**Background**

Chip plants leak-test and purge their pump lines through side ports, and fitting one today means venting the line. We need a vacuum nipple: a straight size 100 pipe piece with a small valved side branch. A leak detector, gauge or nitrogen purge can then be attached while the line stays under vacuum. The plants need 300 a year. The maker is a small shop for stainless vacuum fittings. It can't pay for costly dies, and one fitter assembles and tests every piece.

**Goals**

- The branch opens and shuts by hand in a quarter turn between stops, with at most 20 N at the handle. The handle shows the state.
- The open branch passes at least what a 3 mm bore would. The main bore is clear to 90 mm.
- The line holds 1e-8 mbar. Helium leakage from air is at most 5e-8 mbar l/s.
- The valve lasts 3,000 operations, and its wearing parts can be renewed without cutting it open. It is the maker's own, so that spares stay available.
- Shop cost is at most 500 euros, and mass at most 3.2 kg.

**Constraints**

- Face to face: 200 mm, within 1 mm.
- Bottom: ISO-K100 (ISO 1609), 130 mm across. Top: QF100 band clamp, 134 mm across, 8.2 mm rim, back at 15 degrees. Both have a 102.2 mm bore for the centring ring. Branch: KF25 (ISO 2861).
- The branch leaves square and ends within 180 mm of the main axis. It stays between 90 mm above the bottom face and the top face. The band clamp needs 20 mm free beside the top flange's rim.
- Some lines steady the valve from below with two 10-32 UNF screws, 25.4 mm apart.
- Gases are nitrogen and helium, at 0 to 65 °C, with one atmosphere outside.
- A person may lean on the handle or the branch port with 100 N.

# The design

**A thin branch that people lean on**

One atmosphere hardly matters to the main tube. A long steel tube of 3 mm wall and 111 mm mean diameter buckles at about 2E/(1-ν²)·(t/D)³, some 80 bar. The 100 N push is the real load, because the branch carries a valve and a port at the end of a small tube.

The branch needs only a 3 mm passage, so I choose 3/8 inch tube, 9.53 mm across. The KF25 face stands 161 mm from the main axis, 104 mm beyond the pipe wall. With a 7.6 mm bore the root would see 10,400 N·mm / 50.6 mm³ = 205 MPa, close to the 220 MPa or so at which 316L yields. The tube that carries the valve therefore has a 6.2 mm bore, which brings the root to 149 MPa. Only its last 4 mm is opened to 7.6 mm, so that both sides of the butt weld have one wall.

**Pipe and rings, or one solid bar**

Turning the spool from one bar would avoid two welds. But a bar of 134 by 200 mm weighs 22 kg, and at about 6 euros a kilo it eats a quarter of the cost aim before the first cut. Welded 304 pipe of 114.3 mm with two turned flanges wins.

A pipe of 88.9 mm outside can't give a 90 mm bore. A 6 mm wall would add 1.5 kg and break the mass limit, so the wall is 3 mm. Pipe diameter varies by 1%, so both ends are turned to 113 mm to fit 113.2 mm sockets. The welds lie on the vacuum side, where no gap stays open to the vacuum.

**Where the valve can stand**

The valve rises 67.6 mm above the branch axis, and the KF flange reaches 20 mm below it. Between the 90 mm and 200 mm planes that allows an axis from 110 to 132 mm. I take 128 mm, which leaves 18 mm under the port for its clamp. The valve axis stands at 103 mm, so the handle's pointer stays 22 mm from the top flange's rim.

**No moving seal to air**

A small ball valve gives a quarter turn cheaply, but its stem turns in a packing, which is a sliding leak path. A bellows seals well, but it brings folds and extra welds for a stroke of half a millimetre. Clamped metal diaphragms give that stroke with a still rim.

The diaphragms could close the port themselves. Under vacuum, though, the atmosphere presses them down with 0.1 MPa × 260 mm² = 26 N, and nothing would surely lift them. So a lower stem with its own seat sits underneath, on a return spring that pushes up with 95 N.

Three sheets of 0.1 mm spring steel are stacked. One 0.3 mm sheet would have three times the bending stress for the same shape. They are domed by 0.35 mm, so the centre moves from 0.35 mm above the rim to 0.15 mm below it.

**Half a millimetre out of a quarter turn**

The seat's ring is 6.3 mm inside. Lifted 0.5 mm, it opens π × 6.3 × 0.5 = 9.9 mm², equal to a 3.5 mm bore. A thread of 3 mm lead gives 0.75 mm in a quarter turn: 0.5 mm to close and 0.25 mm to load the seat. A 2 mm lead would have nothing left for the load.

The last 0.25 mm goes into two disc springs in series, of about 850 N/mm together. After the give of the other parts I expect 160 N on the seat, or 19 MPa on its 0.4 mm wide ring. If the PCTFE creeps by 0.05 mm, about 30 N is lost and the valve stays shut: 130 N remain against 4 N of atmosphere under the seat. Whether it is still helium-tight at that load has to be tested. At 65 °C a plastic seat is allowed, and it needs far less force than metal.

**The hand's side**

Shutting takes about 0.4 Nm at a friction of 0.12. A round knob as wide as the 22.4 mm hub would need 36 N at its rim. A lever reaching 46 mm needs 9 N. It lies along the branch when open and across it when shut.

The lever is also the set screw that clamps the hub to the stem. A 4 mm dowel in the hub runs in a quarter slot of the bonnet and makes both stops. A push of 100 N puts 4,600 / 6.5 = 710 N on it. In the open position this bends the dowel to about 265 MPa, low for steel of 50 HRC, which yields above 1,000 MPa.

The bonnet is keyed to the body, so it can't turn while its nut is tightened. A panel nut is parked under the skirt.

**Making 300 a year**

- Flanges, stem, lower stem, bonnet, nuts, skirt, cap, lever, seat, button and thrust pin are turned from bar, with grooves and reliefs open to the tool.
- The valve body is milled from 316L bar. Its ledge, guides and floor are bored in one chucking, so the seat lands square.
- The hub is milled, with a cutter's radius beside the pointer.
- The diaphragms are blanked and domed with one small tool. The return spring is coiled and its ends are ground.
- Disc springs (DIN 2093 A, 10 mm) and the dowel are bought.

**Welds first, clean parts after**

1. Weld the ISO flange to the pipe.
2. Weld both branch tubes to the bare body, then the KF flange.
3. Weld the branch into the wall from inside, through the open end, then add the QF flange.
4. Crimp the seat into the lower stem. Drop in spring, lower stem and diaphragms.
5. Build the bonnet with its nuts, skirt, greased stem, disc springs, thrust pin and button. Push it onto the keys. Hold the body's square block with a second spanner, since the thin branch can't take the torque, and tighten the bonnet nut to 45 Nm.
6. Turn the stem down until flow stops, then 30 degrees more. Press the dowel and the cap into the hub. Fit the hub at its shut stop, 0.45 mm above the bonnet, and tighten the lever to 5 Nm.
7. Test with helium, through the hole in the bonnet nut.

**Check against the brief**

- Quarter turn, stops, visible state: met, 90 degrees.
- Handle force: about 9 N reckoned; to be tested.
- Branch passage: 9.9 mm² at the seat against 7.1 mm² asked; flow through the bends to be tested.
- Main bore: met, 100 mm at the ISO flange against 90 mm asked.
- Base pressure and leakage: to be tested.
- 3,000 operations: to be tested. I estimate 470 MPa in the diaphragms.
- Renewal without cutting, own spares: met; the top lifts off under one nut, while a second spanner holds the body.
- Cost: not costed; parts and hours must still be priced against the 500 euros. Pipe with rings, bar stock and the single small press tool serve it.
- Mass: met, about 2.7 kg against 3.2 kg.
- Face to face: 200 mm by the sockets; the 1 mm tolerance to be measured after welding.
- Flanges and bracket holes: met. ISO-K 130 mm; QF 134 mm with an 8.2 mm rim and 15 degree back; both bores 102.2 mm; KF25 40 mm; two 10-32 holes 25.4 mm apart.
- Room: met. The branch ends at 161 mm of the 180 mm allowed and lies between 108 and 195.6 mm, inside 90 to 200 mm; the clamp has 22 mm and needs 20 mm.
- Gases: met; nitrogen and helium are inert to the steels and the PCTFE.
- Temperature: seat creep at 65 °C to be tested.
- Atmosphere outside: met, 1 bar against some 80 bar to buckle the main tube.
- 100 N: to be tested. A push outward and down on the open lever acts 92.5 mm from the inner tube's thin weld end and bends it to 9,250 / 50.6 = 183 MPa, about 0.83 of yield. Tube and body bar must be bought with a certified yield of 220 MPa. The pipe wall also bends locally round the branch, which I haven't worked out and must before release.

Three more weak spots stay open. The bonnet nut and stem threads engage over less than one diameter, so their shear has to be worked out. Only 1 mm of hub separates the dowel from the bore; if a sum for the 710 N finds it weak, the dowel must be thinner. And the seat's load depends on the fitter: 6 degrees of error at setting changes it by about 30 N, so he needs an angle gauge for the stem, which isn't designed yet.

design.py (build123d, millimetres) builds the pieces and their assembly, and ends with product, the parts list, where each made piece names the folder of its shop programs. Its other words: bodies: what moves as one, the first standing still; joins: how the copies of a body hold; joints: a tree, each at 0 in the pose drawn; flexible: thin and springy; stops: copies that meet at the end of a range; followers: pushed along until they touch; springs: their two ends; order: each copy with the way it comes from, and how far; show: about six seconds of the product at work; bends: pressed aside as the other moves; yearly: how many are made in a year; spec: the ratings, loads, sizes and flows of such a product.

FILE: design.py
"""Vacuum nipple, QF100 to ISO-K100, with a quarter-turn diaphragm valve in its KF25 branch."""
from math import cos, radians, sqrt, tan

from build123d import *


EDGE = 0.3  # broken edges
CHAMFER = 0.5
RUNNING = 0.06  # play of the guides, off the shaft

# Main tube: welded pipe 100A, schedule 10S
LENGTH = 200
PIPE_D = 114.3
PIPE_WALL = 3
SEAM_W, SEAM_H = 4, 0.2
SPIGOT_D = 113  # the ends are turned, since the pipe is sold to 1% of its diameter
SOCKET_D = SPIGOT_D + 0.2
SOCKET_CHAMFER = 1.3
CENTRING_D = 102.2  # takes the size 100 centring ring

# ISO-K100 flange to ISO 1609
ISO_D, ISO_T = 130, 12
ISO_RECESS, ISO_BORE, ISO_LIP = 4.5, 100, 6
CLAW_D, CLAW_DEPTH = 125, 2
RING_WIRE, RING_Z = 3, 4.5  # groove for a bolt collar's retaining ring

# QF100 band-clamp flange; its rim differs from maker to maker
CLAMP_ANGLE = 15
QF_D, QF_RIM, QF_T, QF_HEEL_D = 134, 8.2, 12, 116.8
QF_LIP = 5
QF_MOUTH = 0.7
QF_HEEL = QF_RIM + (QF_D - QF_HEEL_D) / 2 * tan(radians(CLAMP_ANGLE))

# Branch: 3/8 inch tube
BRANCH_Z, VALVE_X, KF_X = 128, 103, 161
TUBE_D, TUBE_BORE = 9.53, 7.6
HEAVY_BORE = 6.2  # 0.065 inch wall, for the tube that carries the valve
WELD_END = 4  # both sides of each butt weld are bored to the same wall this deep
TUBE_HOLE, TUBE_ROOT_X = 9.6, 52  # the branch stands 2 inside the wall for its fillet weld

# KF25 flange to ISO 2861
KF_D, KF_RIM, KF_T = 40, 3, 5
KF_RECESS_D, KF_RECESS = 26.2, 2.5
KF_HEEL_D = KF_D - 2 * (KF_T - KF_RIM) / tan(radians(CLAMP_ANGLE))
MOAT_D, MOAT_DEPTH = 19, 1  # keeps the weld's heat off the seal face
KF_LIP_D, KF_COLLAR = 11.5, 1

# Valve body, heights from the port axis
BLOCK, BLOCK_H, STUB_END = 27, 22.2, 22.2
BEAD_D, BEAD_W, BEAD_RAMP = 10.1, 2, 0.6
UNEF_PITCH = 1.27
NECK_RELIEF_D, NECK_RELIEF_Z = 22.6, 14.1
NECK_D, NECK_Z = 25.4, 22.5  # 1-20 UNEF
COLLAR_D, COLLAR_Z, PILOT_D = 23.6, 26.5, 20.6  # centres the diaphragms and the bonnet
KEY_W, KEY_H = 6, 3  # two keys on the collar keep the bonnet from turning
LEDGE_Z, LEDGE_R = 22, 0.6  # the diaphragms seal on this ledge and flex over its round edge
CHAMBER_D, SPRING_Z, SUMP_D, FLOOR_Z = 17, 7.3, 11.5, 3.5  # the seat closes on the sump's floor
ORIFICE, OUTLET_X = 4, -6.3
PORT_D, PORT_PAST = 4.5, 0.8  # the ports end this far past their risers
BASE_THREAD, BASE_PITCH, BASE_CIRCLE = 4.83, 0.794, 25.4  # two 10-32 UNF holes
BASE_DRILL, BASE_DRILLED, BASE_TAPPED = 4.05, 8.5, 6

# Lower stem: of a quarter turn's 0.75, the lift shuts the valve and the rest loads the seat through the disc springs
LIFT = 0.5
NOSE_D, NOSE_Z, FLATS_Z = 9.6, 2.1, 9  # heights from the seat's face
SHANK_AF, SHANK_D = 9.8, SUMP_D - RUNNING  # the corners guide it square to the floor, the flats pass the gas
HEAD_AF, HEAD_D = 16, CHAMBER_D - RUNNING  # the upper guide; its flats vent the room above
HEAD_R, HEAD_TOP_D, HEAD_DROP = 60, 14, 0.7
POCKET_D, POCKET_Z, CRIMP = 8, 0.5, 0.3  # the pocket's rim is closed onto the seat's cone
VENT_D, VENT_CROSS_D, VENT_Z = 2, 1.5, 4.8  # no air stays behind the seat
SEAT_D, SEAT_H, SEAT_CONE = POCKET_D + 0.04, 3, 1.5
SEAT_FACE_D, SEAT_BORE, SEAT_RECESS = 7.1, 6.3, 0.6
SPRING_D, SPRING_WIRE, SPRING_COILS = 16.4, 2.2, 3  # closed and ground ends, solid at 11
SPRING_L, SPRING_FREE = 12.8, 16.8  # 95 N open the valve under vacuum and brake the stem's thread

# Diaphragms and what presses on them
SHEETS, SHEET, DISC_D, DOME_H = 3, 0.1, 20.2, 0.35
BUTTON_D, BUTTON_H, BUTTON_R = 15.5, 3, 80
PIVOT_D, PIVOT_H = 4, 0.5  # so small that it slips on the button, which stands still
THRUST_D, THRUST_Z, MANDREL_D, THRUST_L = 10.4, 2, 5, 9
DISHES, DISH_D, DISH_BORE, DISH_T = 2, 10, 5.2, 0.5  # DIN 2093 A, in series
DISH_H = 0.7  # 0.75 when free, 0.6 when shut, with 160 N on the seat

# Bonnet and its stop notch
BONNET_D, BONNET_H = 19.05, 28.5  # 3/4-20 UNEF panel thread
BONNET_THREAD_Z = 10
FOOT_D, FOOT_H, DOME_ROOM = PILOT_D - 0.1, 4.5, 0.3
FLANGE_D, FLANGE_Z = 23.8, 7.5
KEYWAY_W, KEYWAY_Y = KEY_W + 0.1, 9.75
BUTTON_BORE, BUTTON_PLAY = BUTTON_D + 0.2, 0.2  # the bore's floor stops the button if the stem is backed out
CROWN_D, CROWN_H, GUIDE_D = 17.45, 3.5, 7
SWING = 90
PIN_D, PIN_L, PIN_X, PIN_OUT = 4, 10, -6.5, 3.5
PIN_HOLE, PIN_DRILL, PIN_DRILLED = 3.98, 3.8, 7.5

# Stem
STEM_D, LEAD, STEM_THREAD_L = 14, 3, 13.5  # 60 degree thread
STEM_CORE, STEM_CHAMFER, BONNET_DRILLED = 10.8, 1.85, 22.5
RELIEF_D, RELIEF_W = 14.3, 5  # the bonnet's thread runs out into this groove
JOURNAL_D, STEM_L = GUIDE_D - RUNNING, 33
GRIND_RELIEF_D, GRIND_RELIEF = 6.6, 1.6
MANDREL_HOLE, MANDREL_DEPTH = 5.2, 6.5
SLOT_W, SLOT_DEPTH = 1.5, 1.2  # a screwdriver sets the shut point while the hub is off

# Bonnet nut
NUT_AF, NUT_H, NUT_COLLAR_D, NUT_COLLAR = 28, 19, 27.6, 3.2
NUT_CORE, NUT_CAP, NUT_TAPPED = 24.1, 3, 9.5
NUT_BEVEL = 20
PANEL_HOLE = 19.4
TEST_HOLE_D, TEST_HOLE_Z = 1.5, 11

# Panel nut and indicator skirt
PANEL_AF, PANEL_CORNERS, PANEL_T, PANEL_CORE = 22, 25, 3, 17.7
SKIRT_Z, SKIRT_D, SKIRT_H, SKIRT_WALL = 43, 28.6, 7.6, 0.8
SKIRT_KNEE, SKIRT_KNEE_R, SKIRT_TOP_D = 4, 3, 22
SKIRT_BORE = SKIRT_D - 2 * SKIRT_WALL
SKIRT_SEAT_D = CROWN_D - 0.05

# Handle
HUB_Z, HUB_D, HUB_H, HUB_TOP_D, HUB_BEVEL = 52, 22.4, 14.4, 20.6, 30
POINTER_R, POINTER_ANGLE, POINTER_TIP = 14, 40, 0.4
POINTER_BLEND = 3.3  # the cutter's radius at the pointer's root
HUB_BORE = GUIDE_D  # a slip fit on the stem
CAP_D, CAP_RIM, CAP_RISE = 19.5, 0.3, 0.9
PLUG_D, PLUG_L = HUB_BORE + 0.03, 3.5
LEVER_Z, LEVER_ROOT, LEVER_REACH, LEVER_ROLL = 5.8, 12, 46, 18
LEVER_AF, LEVER_D, CONE_L, TIP_RISE = 14, 15.2, 25, 3.6
LEVER_L = LEVER_REACH - LEVER_ROOT
STUD_D, STUD_PITCH = 7, 0.75  # M7 x 0.75, tightened with its tip on the stem like a set screw
STUD_L = LEVER_ROOT - JOURNAL_D / 2

# Places and lengths that follow from the sizes
PIPE_L = LENGTH - ISO_LIP - QF_LIP
ISO_SPIGOT = ISO_T - CLAW_DEPTH - ISO_LIP + EDGE
QF_SPIGOT = QF_T - QF_LIP + EDGE
INNER_L = VALVE_X - STUB_END - TUBE_ROOT_X
OUTER_L = KF_X - KF_RECESS - VALVE_X - STUB_END
SEAT_Z = FLOOR_Z + LIFT
HEAD_Z = SPRING_Z + SPRING_L - SEAT_Z
LOWER_STEM_L = LEDGE_Z + DOME_H - SEAT_Z
BONNET_Z = LEDGE_Z + SHEETS * SHEET
NUT_Z = BONNET_Z + FLANGE_Z + NUT_CAP - NUT_H
BUTTON_Z = BONNET_Z + DOME_H
BUTTON_DEPTH = DOME_H + BUTTON_H + BUTTON_PLAY
DISH_Z = BUTTON_Z + BUTTON_H + THRUST_Z
STEM_Z = DISH_Z + DISHES * DISH_H
SHOULDER_Z = SKIRT_Z + PANEL_T - BONNET_Z
DOME_D = CHAMBER_D + 2 * LEDGE_R
DOME_R = (DOME_D**2 / 4 + DOME_H**2) / (2 * DOME_H)
NUT_CORNERS = NUT_AF / cos(radians(30))
NUT_SLOPE = (NUT_CORNERS - NUT_COLLAR_D) / 2 * tan(radians(NUT_BEVEL))
BASE_HOLES = [(p.position.X, p.position.Y) for p in PolarLocations(BASE_CIRCLE / 2, 2, 45)]
UP = (Align.CENTER, Align.CENTER, Align.MIN)


def turned(*points, axis=Axis.Z, mode=Mode.ADD):
    """Revolves an outline of (diameter, place along the axis) into the part being built."""
    corners = [(d / 2, 0, z) if axis == Axis.Z else (z, 0, d / 2) for d, z in points]
    return revolve(Face(Wire.make_polygon(corners)), axis, mode=mode)


def rims(builder, *circles):
    """The round edges at each (diameter, height)."""
    return [e for e in builder.edges().filter_by(GeomType.CIRCLE) for d, z in circles
            if abs(e.radius - d / 2) < 0.001 and (e.arc_center - Vector(0, 0, z)).length < 0.001]


def sag(radius, d):
    """The height of a crown of that radius over that diameter."""
    return radius - sqrt(radius**2 - d**2 / 4)


def drill_point(d):
    return d / 2 / tan(radians(59))


def drilled(at, along, d, depth):
    """Cuts a blind hole that ends in a 118 degree point."""
    outline = [(0, 0, 0), (d / 2, 0, 0), (d / 2, 0, depth), (0, 0, depth + drill_point(d))]
    hole = Solid.revolve(Face(Wire.make_polygon(outline)), 360, Axis.Z)
    add(Plane(at, z_dir=along) * hole, mode=Mode.SUBTRACT)


def make_main_tube():
    bore_r = PIPE_D / 2 - PIPE_WALL
    with BuildPart() as tube:
        with BuildSketch():
            Circle(PIPE_D / 2)
            Circle(bore_r, mode=Mode.SUBTRACT)
            with Locations((0, -bore_r)):  # the pipe's own weld seam, which comes with the stock
                Rectangle(SEAM_W, 2 * SEAM_H)
        extrude(amount=PIPE_L)
        for end, shoulder in ((0, ISO_SPIGOT), (PIPE_L, PIPE_L - QF_SPIGOT)):
            turned((SPIGOT_D, end), (PIPE_D, end), (PIPE_D, shoulder), (SPIGOT_D, shoulder), mode=Mode.SUBTRACT)
        with BuildSketch(Plane.YZ):
            with Locations((0, BRANCH_Z - ISO_LIP)):
                Circle(TUBE_HOLE / 2)
        extrude(amount=PIPE_D, mode=Mode.SUBTRACT)
    return tube.part


def make_iso_flange():
    claw_z = ISO_T - CLAW_DEPTH
    with BuildPart() as flange:
        Cylinder(ISO_D / 2, ISO_T, align=UP)
        Cylinder(CENTRING_D / 2, ISO_RECESS, align=UP, mode=Mode.SUBTRACT)
        with Locations((0, 0, ISO_T)):
            CounterBoreHole(ISO_BORE / 2, SOCKET_D / 2, ISO_T - ISO_LIP)
            Hole(CLAW_D / 2, CLAW_DEPTH)
        with Locations((0, 0, RING_Z)):
            Torus(ISO_D / 2, RING_WIRE / 2, mode=Mode.SUBTRACT)
        chamfer(rims(flange, (ISO_D, 0), (ISO_D, ISO_T)), CHAMFER)
        chamfer(rims(flange, (CENTRING_D, 0), (CLAW_D, ISO_T)), EDGE)
        chamfer(rims(flange, (SOCKET_D, claw_z)), SOCKET_CHAMFER)
    return flange.part


def make_qf_flange():
    with BuildPart() as flange:
        turned((0, 0), (QF_D, 0), (QF_D, QF_RIM), (QF_HEEL_D, QF_HEEL), (QF_HEEL_D, QF_T), (0, QF_T))
        with Locations((0, 0, QF_T)):
            CounterBoreHole(CENTRING_D / 2, SOCKET_D / 2, QF_T - QF_LIP)
        chamfer(rims(flange, (QF_D, 0)), EDGE)
        chamfer(rims(flange, (CENTRING_D, 0)), QF_MOUTH)
        chamfer(rims(flange, (SOCKET_D, QF_T)), SOCKET_CHAMFER)
    return flange.part


def make_kf_flange():
    with BuildPart() as flange:
        turned((0, 0), (KF_D, 0), (KF_D, KF_RIM), (KF_HEEL_D, KF_T), (0, KF_T))
        Cylinder(KF_LIP_D / 2, KF_T + KF_COLLAR, align=UP)
        Cylinder(KF_RECESS_D / 2, KF_RECESS, align=UP, mode=Mode.SUBTRACT)
        with BuildSketch(Plane.XY.offset(KF_RECESS)):
            Circle(MOAT_D / 2)
            Circle(KF_LIP_D / 2, mode=Mode.SUBTRACT)
        extrude(amount=MOAT_DEPTH, mode=Mode.SUBTRACT)
        Hole(TUBE_HOLE / 2)
        chamfer(rims(flange, (KF_D, 0), (KF_RECESS_D, 0)), EDGE)
        chamfer(rims(flange, (KF_LIP_D, KF_T + KF_COLLAR)), CHAMFER)
    return flange.part


def make_inner_tube():
    with BuildPart() as tube:
        Cylinder(TUBE_D / 2, INNER_L, align=UP)
        Hole(HEAVY_BORE / 2)
        drilled((0, 0, INNER_L), (0, 0, -1), TUBE_BORE, WELD_END)
    return tube.part


def make_outer_tube():
    with BuildPart() as tube:
        Cylinder(TUBE_D / 2, OUTER_L, align=UP)
        Hole(TUBE_BORE / 2)
    return tube.part


def make_valve_body():
    bead = STUB_END - BEAD_W
    lead_in = (NECK_D - COLLAR_D) / 2
    top = COLLAR_Z + KEY_H
    with BuildPart() as body:
        Box(BLOCK, BLOCK, BLOCK_H)
        # butt weld ends for 3/8 inch tube
        stub = turned((0, 0), (TUBE_D, 0), (TUBE_D, bead), (BEAD_D, bead + BEAD_RAMP),
                      (BEAD_D, STUB_END - BEAD_RAMP), (TUBE_D, STUB_END), (0, STUB_END), axis=Axis.X)
        mirror(stub, Plane.YZ)
        # threaded neck, collar and keys
        turned((0, 0), (NECK_RELIEF_D, 0), (NECK_RELIEF_D, NECK_RELIEF_Z), (NECK_D, NECK_RELIEF_Z),
               (NECK_D, NECK_Z - lead_in), (COLLAR_D, NECK_Z), (COLLAR_D, COLLAR_Z), (0, COLLAR_Z))
        with BuildSketch(Plane.XY.offset(COLLAR_Z)):
            Circle(COLLAR_D / 2)
            Rectangle(KEY_W, NECK_D, mode=Mode.INTERSECT)
        extrude(amount=KEY_H)
        # pilot, spring chamber and sump
        with Locations((0, 0, top)):
            for d, floor in ((PILOT_D, LEDGE_Z), (CHAMBER_D, SPRING_Z), (SUMP_D, FLOOR_Z)):
                Hole(d / 2, top - floor)
        fillet(rims(body, (CHAMBER_D, LEDGE_Z)), LEDGE_R)
        # the KF side rises under the seat, the main tube's side beside it
        for side, riser in ((1, 0), (-1, OUTLET_X)):
            drilled((side * STUB_END, 0, 0), (-side, 0, 0), TUBE_BORE, WELD_END)
            drilled((side * STUB_END, 0, 0), (-side, 0, 0), PORT_D, STUB_END - abs(riser) + PORT_PAST)
        drilled((0, 0, FLOOR_Z), (0, 0, -1), ORIFICE, FLOOR_Z)
        with Locations((OUTLET_X, 0, SPRING_Z)):
            Hole(ORIFICE / 2, SPRING_Z)
        for x, y in BASE_HOLES:
            drilled((x, y, -BLOCK_H / 2), (0, 0, 1), BASE_DRILL, BASE_DRILLED)
            with Locations((x, y, -BLOCK_H / 2)):
                Hole(BASE_THREAD / 2, BASE_TAPPED)
    return body.part


def make_seat():
    with BuildPart() as seat:
        turned((0, 0), (SEAT_FACE_D, 0), (SEAT_D, SEAT_CONE), (SEAT_D, SEAT_H), (0, SEAT_H))
        Hole(SEAT_BORE / 2, SEAT_RECESS)
        chamfer(rims(seat, (SEAT_D, SEAT_H)), EDGE)
    return seat.part


def make_lower_stem(crimp=CRIMP):
    brow = (HEAD_TOP_D / 2, LOWER_STEM_L - sag(HEAD_R, HEAD_TOP_D))
    with BuildPart() as stem:
        with BuildSketch(Plane.XZ):  # the head's crown lies under the dome
            with BuildLine():
                Polyline((0, LOWER_STEM_L), (0, HEAD_Z), (HEAD_D / 2, HEAD_Z), (HEAD_D / 2, LOWER_STEM_L - HEAD_DROP), brow)
                RadiusArc((0, LOWER_STEM_L), brow, HEAD_R)
            make_face()
        revolve(axis=Axis.Z)
        with BuildSketch():
            RegularPolygon(HEAD_AF / 2, 6, major_radius=False)
        extrude(amount=LOWER_STEM_L + 1, mode=Mode.INTERSECT)
        turned((0, HEAD_Z), (SHANK_D, HEAD_Z), (SHANK_D, NOSE_Z), (NOSE_D, SEAT_CONE), (NOSE_D - 2 * crimp, POCKET_Z),
               (POCKET_D - 2 * crimp, POCKET_Z), (POCKET_D, SEAT_CONE), (POCKET_D, SEAT_H), (0, SEAT_H))
        with BuildSketch():
            Circle(HEAD_D / 2)
            Rectangle(SHANK_AF, SHANK_AF, mode=Mode.SUBTRACT)
        extrude(amount=FLATS_Z, mode=Mode.SUBTRACT)
        drilled((0, 0, 0), (0, 0, 1), VENT_D, VENT_Z + VENT_D)
        with BuildSketch(Plane.XZ):
            with Locations((0, VENT_Z)):
                Circle(VENT_CROSS_D / 2)
        extrude(amount=NOSE_D, both=True, mode=Mode.SUBTRACT)
    return stem.part


def make_return_spring():
    with BuildPart() as spring:
        Cylinder(SPRING_D / 2, SPRING_L, align=UP)
        Hole(SPRING_D / 2 - SPRING_WIRE)
    return spring.part


def domed_disc(d, below, above):
    """A flat rim round a dome, between two heights of the same surface."""
    with BuildPart() as disc:
        with BuildSketch(Plane.XZ):
            with BuildLine():
                for z in (below, above):
                    RadiusArc((0, z + DOME_H), (DOME_D / 2, z), DOME_R)
                Polyline((DOME_D / 2, below), (d / 2, below), (d / 2, above), (DOME_D / 2, above))
                Line((0, below + DOME_H), (0, above + DOME_H))
            make_face()
        revolve(axis=Axis.Z)
    return disc.part


def make_diaphragm():
    return domed_disc(DISC_D, 0, SHEET)


def make_button():
    r, rise = BUTTON_D / 2, sag(BUTTON_R, BUTTON_D - 2 * EDGE)
    with BuildPart() as button:
        with BuildSketch(Plane.XZ):
            with BuildLine():
                RadiusArc((r - EDGE, rise), (0, 0), BUTTON_R)  # the dome rolls onto this crown
                Polyline((r - EDGE, rise), (r, rise + EDGE), (r, BUTTON_H), (0, BUTTON_H), (0, 0))
            make_face()
        revolve(axis=Axis.Z)
        chamfer(rims(button, (BUTTON_D, BUTTON_H)), EDGE)
    return button.part


def make_thrust_pin():
    with BuildPart() as pin:
        turned((0, 0), (PIVOT_D, 0), (PIVOT_D + 2 * PIVOT_H, PIVOT_H), (THRUST_D, PIVOT_H), (THRUST_D, THRUST_Z),
               (MANDREL_D, THRUST_Z), (MANDREL_D, THRUST_L), (0, THRUST_L))
        chamfer(rims(pin, (MANDREL_D, THRUST_L)), CHAMFER)
    return pin.part


def make_disc_spring():
    with BuildPart() as spring:
        turned((DISH_D, 0), (DISH_D, DISH_T), (DISH_BORE, DISH_H), (DISH_BORE, DISH_H - DISH_T))
    return spring.part


def make_stem():
    with BuildPart() as stem:
        Cylinder(STEM_D / 2, STEM_THREAD_L, align=UP)
        Cylinder(JOURNAL_D / 2, STEM_L, align=UP)
        chamfer(rims(stem, (STEM_D, 0), (STEM_D, STEM_THREAD_L)), STEM_CHAMFER)
        chamfer(rims(stem, (JOURNAL_D, STEM_L)), EDGE)
        with BuildSketch(Plane.XY.offset(STEM_THREAD_L)):
            Circle(JOURNAL_D / 2)
            Circle(GRIND_RELIEF_D / 2, mode=Mode.SUBTRACT)
        extrude(amount=GRIND_RELIEF, mode=Mode.SUBTRACT)
        drilled((0, 0, 0), (0, 0, 1), MANDREL_HOLE, MANDREL_DEPTH)
        with BuildSketch(Plane.XY.offset(STEM_L)):
            Rectangle(STEM_D, SLOT_W)
        extrude(amount=-SLOT_DEPTH, mode=Mode.SUBTRACT)
    return stem.part


def make_bonnet():
    with BuildPart() as bonnet:
        turned((DOME_D, 0), (FOOT_D, 0), (FOOT_D, FOOT_H), (FLANGE_D, FOOT_H), (FLANGE_D, FLANGE_Z), (BONNET_D, FLANGE_Z),
               (BONNET_D, SHOULDER_Z), (CROWN_D, SHOULDER_Z + (BONNET_D - CROWN_D) / 2), (CROWN_D, BONNET_H),
               (0, BONNET_H), (0, BUTTON_DEPTH), (BUTTON_BORE, BUTTON_DEPTH), (BUTTON_BORE, DOME_ROOM))
        Hole(GUIDE_D / 2)
        Hole(STEM_D / 2, BONNET_DRILLED)
        with Locations((0, 0, BONNET_DRILLED - RELIEF_W)):
            Cylinder(RELIEF_D / 2, RELIEF_W, align=UP, mode=Mode.SUBTRACT)
        chamfer(rims(bonnet, (FOOT_D, 0)), CHAMFER)  # leaves a narrow land, which 45 Nm on the nut beds in
        chamfer(rims(bonnet, (FLANGE_D, FLANGE_Z), (CROWN_D, BONNET_H)), EDGE)
        with BuildSketch():  # keyways, which also let test gas reach the diaphragms' rim
            with PolarLocations(KEYWAY_Y, 2, 90):
                Rectangle(KEYWAY_W, KEYWAY_W, align=(Align.MIN, Align.CENTER))
        extrude(amount=FLANGE_Z, mode=Mode.SUBTRACT)
        with BuildSketch(Plane.XY.offset(BONNET_H)):  # the quarter that the stop pin sweeps
            with Locations((PIN_D / 2, -PIN_D / 2)):
                Rectangle(BONNET_D, BONNET_D, align=(Align.MAX, Align.MIN))
        extrude(amount=-CROWN_H, mode=Mode.SUBTRACT)
    return bonnet.part


def make_bonnet_nut():
    upper = NUT_H - NUT_COLLAR
    with BuildPart() as nut:
        turned((0, 0), (NUT_COLLAR_D, 0), (NUT_COLLAR_D, NUT_COLLAR), (NUT_CORNERS, NUT_COLLAR + NUT_SLOPE),
               (NUT_CORNERS + 1, NUT_H / 2), (NUT_CORNERS, upper - NUT_SLOPE), (NUT_COLLAR_D, upper),
               (NUT_COLLAR_D, NUT_H), (0, NUT_H))
        with BuildSketch():
            RegularPolygon(NUT_CORNERS / 2, 6)
        extrude(amount=NUT_H, mode=Mode.INTERSECT)
        Hole(PANEL_HOLE / 2)
        Hole(NUT_CORE / 2, NUT_H - NUT_CAP)
        Hole(NECK_D / 2, NUT_TAPPED)
        chamfer(rims(nut, (NUT_COLLAR_D, 0), (NUT_COLLAR_D, NUT_H), (PANEL_HOLE, NUT_H)), EDGE)
        with BuildSketch(Plane.XZ):  # helium test hole
            with Locations((0, TEST_HOLE_Z)):
                Circle(TEST_HOLE_D / 2)
        extrude(amount=NUT_AF, mode=Mode.SUBTRACT)
    return nut.part


def make_panel_nut():
    with BuildPart() as nut:
        Cylinder(PANEL_CORNERS / 2, PANEL_T, align=UP)
        chamfer(rims(nut, (PANEL_CORNERS, 0), (PANEL_CORNERS, PANEL_T)), EDGE)
        with BuildSketch():
            RegularPolygon(PANEL_AF / 2, 6, major_radius=False)
        extrude(amount=PANEL_T, mode=Mode.INTERSECT)
        Hole(BONNET_D / 2)
    return nut.part


def make_skirt():
    with BuildPart() as skirt:
        turned((SKIRT_BORE, 0), (SKIRT_D, 0), (SKIRT_D, SKIRT_KNEE), (SKIRT_TOP_D, SKIRT_H),
               (SKIRT_SEAT_D, SKIRT_H), (SKIRT_SEAT_D, PANEL_T), (SKIRT_BORE, PANEL_T))
        chamfer(rims(skirt, (SKIRT_SEAT_D, PANEL_T)), (BONNET_D - SKIRT_SEAT_D) / 2)  # sits on the bonnet's shoulder
        fillet(rims(skirt, (SKIRT_D, SKIRT_KNEE)), SKIRT_KNEE_R)
    return skirt.part


def hub_outline():
    """A circle with a pointer opposite the lever."""
    base = HUB_D / 2 - 1
    half = (POINTER_R - base) * tan(radians(POINTER_ANGLE))
    with BuildSketch() as outline:
        Circle(HUB_D / 2)
        Polygon((-POINTER_R, 0), (-base, -half), (-base, half), align=None)
        fillet(outline.vertices().group_by(Axis.X)[1], POINTER_BLEND)
        fillet(outline.vertices().sort_by(Axis.X)[0], POINTER_TIP)
    return outline.sketch


def make_hub():
    outline = hub_outline()
    drop = (POINTER_R - HUB_TOP_D / 2) * tan(radians(HUB_BEVEL))
    with BuildPart() as hub:
        extrude(outline, HUB_H)
        turned((HUB_TOP_D, HUB_H), (2 * POINTER_R, HUB_H - drop), (2 * POINTER_R, HUB_H), mode=Mode.SUBTRACT)
        Hole(HUB_BORE / 2)
        with BuildSketch(Plane.YZ.offset(CHAMFER)):
            with Locations((0, LEVER_Z)):
                Circle(STUD_D / 2)
        extrude(amount=HUB_D, mode=Mode.SUBTRACT)
        drilled((PIN_X, 0, 0), (0, 0, 1), PIN_DRILL, PIN_DRILLED)
        with Locations((PIN_X, 0)):
            Hole(PIN_HOLE / 2, PIN_L - PIN_OUT)
    return hub.part


def make_cap():
    with BuildPart() as cap:
        with BuildSketch(Plane.XZ):
            with BuildLine():
                TangentArc((0, CAP_RIM + CAP_RISE), (CAP_D / 2, CAP_RIM), tangent=(1, 0))
                Polyline((CAP_D / 2, CAP_RIM), (CAP_D / 2, 0), (0, 0), (0, CAP_RIM + CAP_RISE))
            make_face()
        revolve(axis=Axis.Z)
        with BuildSketch():
            Circle(PLUG_D / 2)
        extrude(amount=-PLUG_L)
        chamfer(rims(cap, (PLUG_D, -PLUG_L)), EDGE)
    return cap.part


def make_lever():
    brow = (LEVER_D / 2, LEVER_L - TIP_RISE)
    with BuildPart() as lever:
        with BuildSketch(Plane.XZ):
            with BuildLine():
                Polyline((0, LEVER_L), (0, 0), (STUD_D / 2, 0), (LEVER_D / 2, CONE_L), brow)
                TangentArc((0, LEVER_L), brow, tangent=(1, 0))
            make_face()
        revolve(axis=Axis.Z)
        with BuildSketch():  # the bar's flats take a spanner
            RegularPolygon(LEVER_AF / 2, 6, major_radius=False)
        extrude(amount=LEVER_L, mode=Mode.INTERSECT)
        with Locations((0, 0, -STUD_L)):
            Cylinder(STUD_D / 2, STUD_L, align=UP)
        chamfer(rims(lever, (STUD_D, -STUD_L)), CHAMFER)
    return lever.part


def make_stop_pin():
    with BuildPart() as pin:
        Cylinder(PIN_D / 2, PIN_L, align=UP)
        chamfer(pin.edges().filter_by(GeomType.CIRCLE), EDGE)
    return pin.part


def on_valve(z, x=0):
    return (VALVE_X + x, 0, BRANCH_Z + z)


if __name__ == "__main__":
    assembly = Compound(children=[
        Location((0, 0, 0)) * make_iso_flange(),  # ISO flange-1
        Location((0, 0, ISO_LIP)) * make_main_tube(),  # Main tube-1
        Location((0, 0, LENGTH), (180, 0, 0)) * make_qf_flange(),  # QF flange-1
        Location((TUBE_ROOT_X, 0, BRANCH_Z), (0, 90, 0)) * make_inner_tube(),  # Inner tube-1
        Location(on_valve(0)) * make_valve_body(),  # Valve body-1
        Location(on_valve(0, STUB_END), (0, 90, 0)) * make_outer_tube(),  # Outer tube-1
        Location((KF_X, 0, BRANCH_Z), (0, -90, 0)) * make_kf_flange(),  # KF flange-1
        Location(on_valve(SPRING_Z)) * make_return_spring(),  # Return spring-1
        Location(on_valve(SEAT_Z)) * make_seat(),  # Seat-1
        Location(on_valve(SEAT_Z)) * make_lower_stem(),  # Lower stem-1
        *[Location(on_valve(LEDGE_Z + k * SHEET)) * make_diaphragm() for k in range(SHEETS)],  # Diaphragm
        Location(on_valve(BUTTON_Z)) * make_button(),  # Button-1
        Location(on_valve(BUTTON_Z + BUTTON_H)) * make_thrust_pin(),  # Thrust pin-1
        *[Location(on_valve(DISH_Z + (k + k % 2) * DISH_H), (180 * k, 0, 0)) * make_disc_spring() for k in range(DISHES)],  # Disc spring
        Location(on_valve(STEM_Z)) * make_stem(),  # Stem-1
        Location(on_valve(BONNET_Z)) * make_bonnet(),  # Bonnet-1
        Location(on_valve(NUT_Z)) * make_bonnet_nut(),  # Bonnet nut-1
        Location(on_valve(SKIRT_Z), (0, 0, 30)) * make_panel_nut(),  # Panel nut-1
        Location(on_valve(SKIRT_Z)) * make_skirt(),  # Skirt-1
        Location(on_valve(HUB_Z)) * make_hub(),  # Hub-1
        Location(on_valve(HUB_Z - PIN_OUT, PIN_X)) * make_stop_pin(),  # Stop pin-1
        Location(on_valve(HUB_Z + LEVER_Z, LEVER_ROOT), (0, 90, 90 + LEVER_ROLL)) * make_lever(),  # Lever-1
        Location(on_valve(HUB_Z + HUB_H)) * make_cap(),  # Cap-1
    ])


def made(folder, material, finish="stainless", **more):
    return {"folder": folder, "material": material, "finish": finish, **more}


def thread(male, d, pitch, z0, z1):
    return {"male": male, "d": d, "pitch": pitch, "from": [0, 0, z0], "to": [0, 0, z1]}


def from_above(copy):
    return {"put": [copy], "from": [0, 0, 1], "travel": 60}


def from_below(copy):
    return {"put": [copy], "from": [0, 0, -1], "travel": 60}


def along_branch(copy):
    return {"put": [copy], "from": [1, 0, 0], "travel": 20}


DIAPHRAGMS = [f"Diaphragm-{k + 1}" for k in range(SHEETS)]
DISC_SPRINGS = [f"Disc spring-{k + 1}" for k in range(DISHES)]
WETTED = ["ISO flange-1", "Main tube-1", "QF flange-1", "Inner tube-1", "Valve body-1", "Return spring-1", "Seat-1",
          "Lower stem-1", "Diaphragm-1", "Outer tube-1", "KF flange-1"]

product = {
    "name": "ISO100 vacuum nipple with valve tee",
    "yearly": 300,
    "pieces": {
        "ISO flange": made("iso_flange", "stainless steel 304"),
        "Main tube": made("main_tube", "stainless steel 304", "polished stainless"),
        "QF flange": made("qf_flange", "stainless steel 304"),
        "Inner tube": made("inner_tube", "stainless steel 316L"),
        "Outer tube": made("outer_tube", "stainless steel 316L"),
        "KF flange": made("kf_flange", "stainless steel 304"),
        "Valve body": made("valve_body", "stainless steel 316L",
                           threads=[thread(True, NECK_D, UNEF_PITCH, NECK_RELIEF_Z, NECK_Z)]),
        "Return spring": made("return_spring", "stainless steel 304"),
        "Seat": made("seat", "PCTFE", "white plastic"),
        "Lower stem": made("lower_stem", "stainless steel 316L", set=True),
        "Diaphragm": made("diaphragm", "stainless spring steel 301", flexible=True),
        "Button": made("button", "polyimide", "brown plastic"),
        "Thrust pin": made("thrust_pin", "stainless steel 420"),
        "Disc spring": {"bought": f"disc spring DIN 2093 A, {DISH_D} x {DISH_BORE} x {DISH_T}, 325 N", "flexible": True,
                        "material": "spring steel 51CrV4", "finish": "phosphated, dark grey", "grams": 0.22},
        "Stem": made("stem", "stainless steel 420", "silver",
                     threads=[thread(True, STEM_D, LEAD, 0, STEM_THREAD_L)]),
        "Bonnet": made("bonnet", "stainless steel 316",
                       threads=[thread(False, STEM_D, LEAD, BUTTON_DEPTH, BONNET_DRILLED - RELIEF_W),
                                thread(True, BONNET_D, UNEF_PITCH, BONNET_THREAD_Z, SHOULDER_Z)]),
        "Bonnet nut": made("bonnet_nut", "stainless steel 303", "silver",
                           threads=[thread(False, NECK_D, UNEF_PITCH, 0, NUT_TAPPED)]),
        "Panel nut": made("panel_nut", "stainless steel 303",  # clamps no panel here, and is parked against the skirt
                          threads=[thread(False, BONNET_D, UNEF_PITCH, 0, PANEL_T)]),
        "Skirt": made("skirt", "aluminium 6061-T6", "anodised aluminium"),
        "Hub": made("hub", "stainless steel 303",
                    threads=[{"male": False, "d": STUD_D, "pitch": STUD_PITCH,
                              "from": [HUB_D / 2, 0, LEVER_Z], "to": [HUB_BORE / 2, 0, LEVER_Z]}]),
        "Cap": made("cap", "stainless steel 303", "polished stainless"),
        "Lever": made("lever", "aluminium 7075-T6", "#0c4226 paint",
                      threads=[thread(True, STUD_D, STUD_PITCH, 0, -STUD_L)]),
        "Stop pin": {"bought": f"hardened dowel pin {PIN_D} m6 x {PIN_L}, stainless C1, ISO 8734",
                     "material": "hardened stainless steel 420, 50 HRC", "finish": "stainless"},
    },
    "bodies": {
        "spool": ["Main tube-1"],
        "handle": ["Stem-1", *DISC_SPRINGS, "Hub-1", "Stop pin-1", "Lever-1", "Cap-1"],
        "plunger": ["Thrust pin-1", "Button-1", "Lower stem-1", "Seat-1"],  # the pin also turns with the stem
    },
    "joins": [
        ["Main tube-1", "ISO flange-1", "weld"],  # TIG, on the vacuum side
        ["Main tube-1", "QF flange-1", "weld"],
        ["Inner tube-1", "Main tube-1", "weld"],
        ["Outer tube-1", "KF flange-1", "weld"],
        ["Inner tube-1", "Valve body-1", "weld"],  # orbital TIG, full penetration
        ["Outer tube-1", "Valve body-1", "weld"],
        ["Seat-1", "Lower stem-1", "crimp"],
        ["Skirt-1", "Bonnet-1", "press"],
        ["Stop pin-1", "Hub-1", "press"],
        ["Cap-1", "Hub-1", "press"],
    ],
    "joints": [{"name": "valve", "type": "screw", "on": "spool", "moves": "handle", "at": on_valve(STEM_Z),
                "axis": [0, 0, -1], "pitch": LEAD, "range": [0, SWING]},  # 0 is open; the thread locks itself
               {"name": "lift", "type": "slide", "on": "spool", "moves": "plunger", "at": on_valve(LEDGE_Z),
                "axis": [0, 0, -1], "range": [-BUTTON_PLAY, LIFT]}],
    "followers": [{"joint": "lift", "between": ["Thrust pin-1", "Disc spring-1"], "toward": -1}],
    "stops": [*({"joint": "valve", "at": at, "between": ["Stop pin-1", "Bonnet-1"]} for at in (0, SWING)),
              {"joint": "lift", "at": -BUTTON_PLAY, "between": ["Button-1", "Bonnet-1"]},
              {"joint": "lift", "at": LIFT, "between": ["Seat-1", "Valve body-1"]}],
    "springs": [{"copy": "Return spring-1", "from": ["spool", on_valve(SPRING_Z)],
                 "to": ["plunger", on_valve(SPRING_Z + SPRING_L)]}],
    "bends": [["Disc spring-1", "Thrust pin-1"],  # both springs share this travel
              *([sheet, "Button-1"] for sheet in DIAPHRAGMS)],  # each sheet through the one above it
    "order": [
        {"put": ["ISO flange-1"]},
        from_above("Main tube-1"),
        {"group": "branch", "steps": [{"put": ["Inner tube-1"]}, along_branch("Valve body-1"),
                                      along_branch("Outer tube-1"), along_branch("KF flange-1")]},
        along_branch("@branch"),
        from_above("QF flange-1"),
        from_above("Return spring-1"),
        {"group": "poppet", "steps": [{"put": ["Lower stem-1"]}, from_below("Seat-1")]},
        from_above("@poppet"),
        *map(from_above, DIAPHRAGMS),
        {"group": "top", "steps": [
            {"put": ["Bonnet-1"]}, *map(from_above, ["Bonnet nut-1", "Panel nut-1", "Skirt-1"]),
            # PFPE grease on thread, journal, springs and pivot, which also keeps them in the bonnet
            *map(from_below, ["Stem-1", *reversed(DISC_SPRINGS), "Thrust pin-1", "Button-1"])]},
        from_above("@top"),  # pushed down onto the keys, the stop notch toward the main tube
        {"group": "hub", "steps": [{"put": ["Stop pin-1"]}, from_above("Hub-1"), from_above("Cap-1")]},
        from_above("@hub"),  # the stem 30 degrees past sealing, the pin at the shut stop, a 0.45 feeler on the crown
        along_branch("Lever-1"),  # 5 Nm, with thread locker
    ],
    "show": [{"move": {"valve": SWING}, "seconds": 1.5}, {"move": {"valve": 0}, "seconds": 1.5}] * 2,
    "spec": {
        "mates": [["ISO flange-1", "ISO-K100 flange", [0, 0, 0], [0, 0, -1]],
                  ["QF flange-1", "QF100 flange", [0, 0, LENGTH], [0, 0, 1]],
                  ["KF flange-1", "KF25 flange", [KF_X, 0, BRANCH_Z], [1, 0, 0]]],
        "vacuum": WETTED, "wetted": WETTED, "meets": ["N2", "He"],
        "mbar": 1e-8, "bake_c": 65, "range_c": [0, 65], "size": [QF_D / 2 + KF_X, QF_D, LENGTH],
        "work": [{"drive": "valve", "by": "hand", "out": "lift", "travel": LIFT}],
        "loads": [{"joint": "valve", "newtons": 100}, {"on": "KF flange-1", "newtons": 100, "way": [0, 0, -1]},
                  {"in": "Main tube-1", "bar": 1}],
        "flows": [{"of": "nitrogen", "bar": 1, "in": [0, 0, LENGTH - 2], "out": [0, 0, 2], "bore": 97},
                  {"of": "nitrogen", "bar": 1, "in": [KF_X - KF_T, 0, BRANCH_Z], "out": [PIPE_D / 2, 0, BRANCH_Z],
                   "open": {"valve": 0}, "shut": {"valve": SWING}, "bore": 3.2}],
    },
}
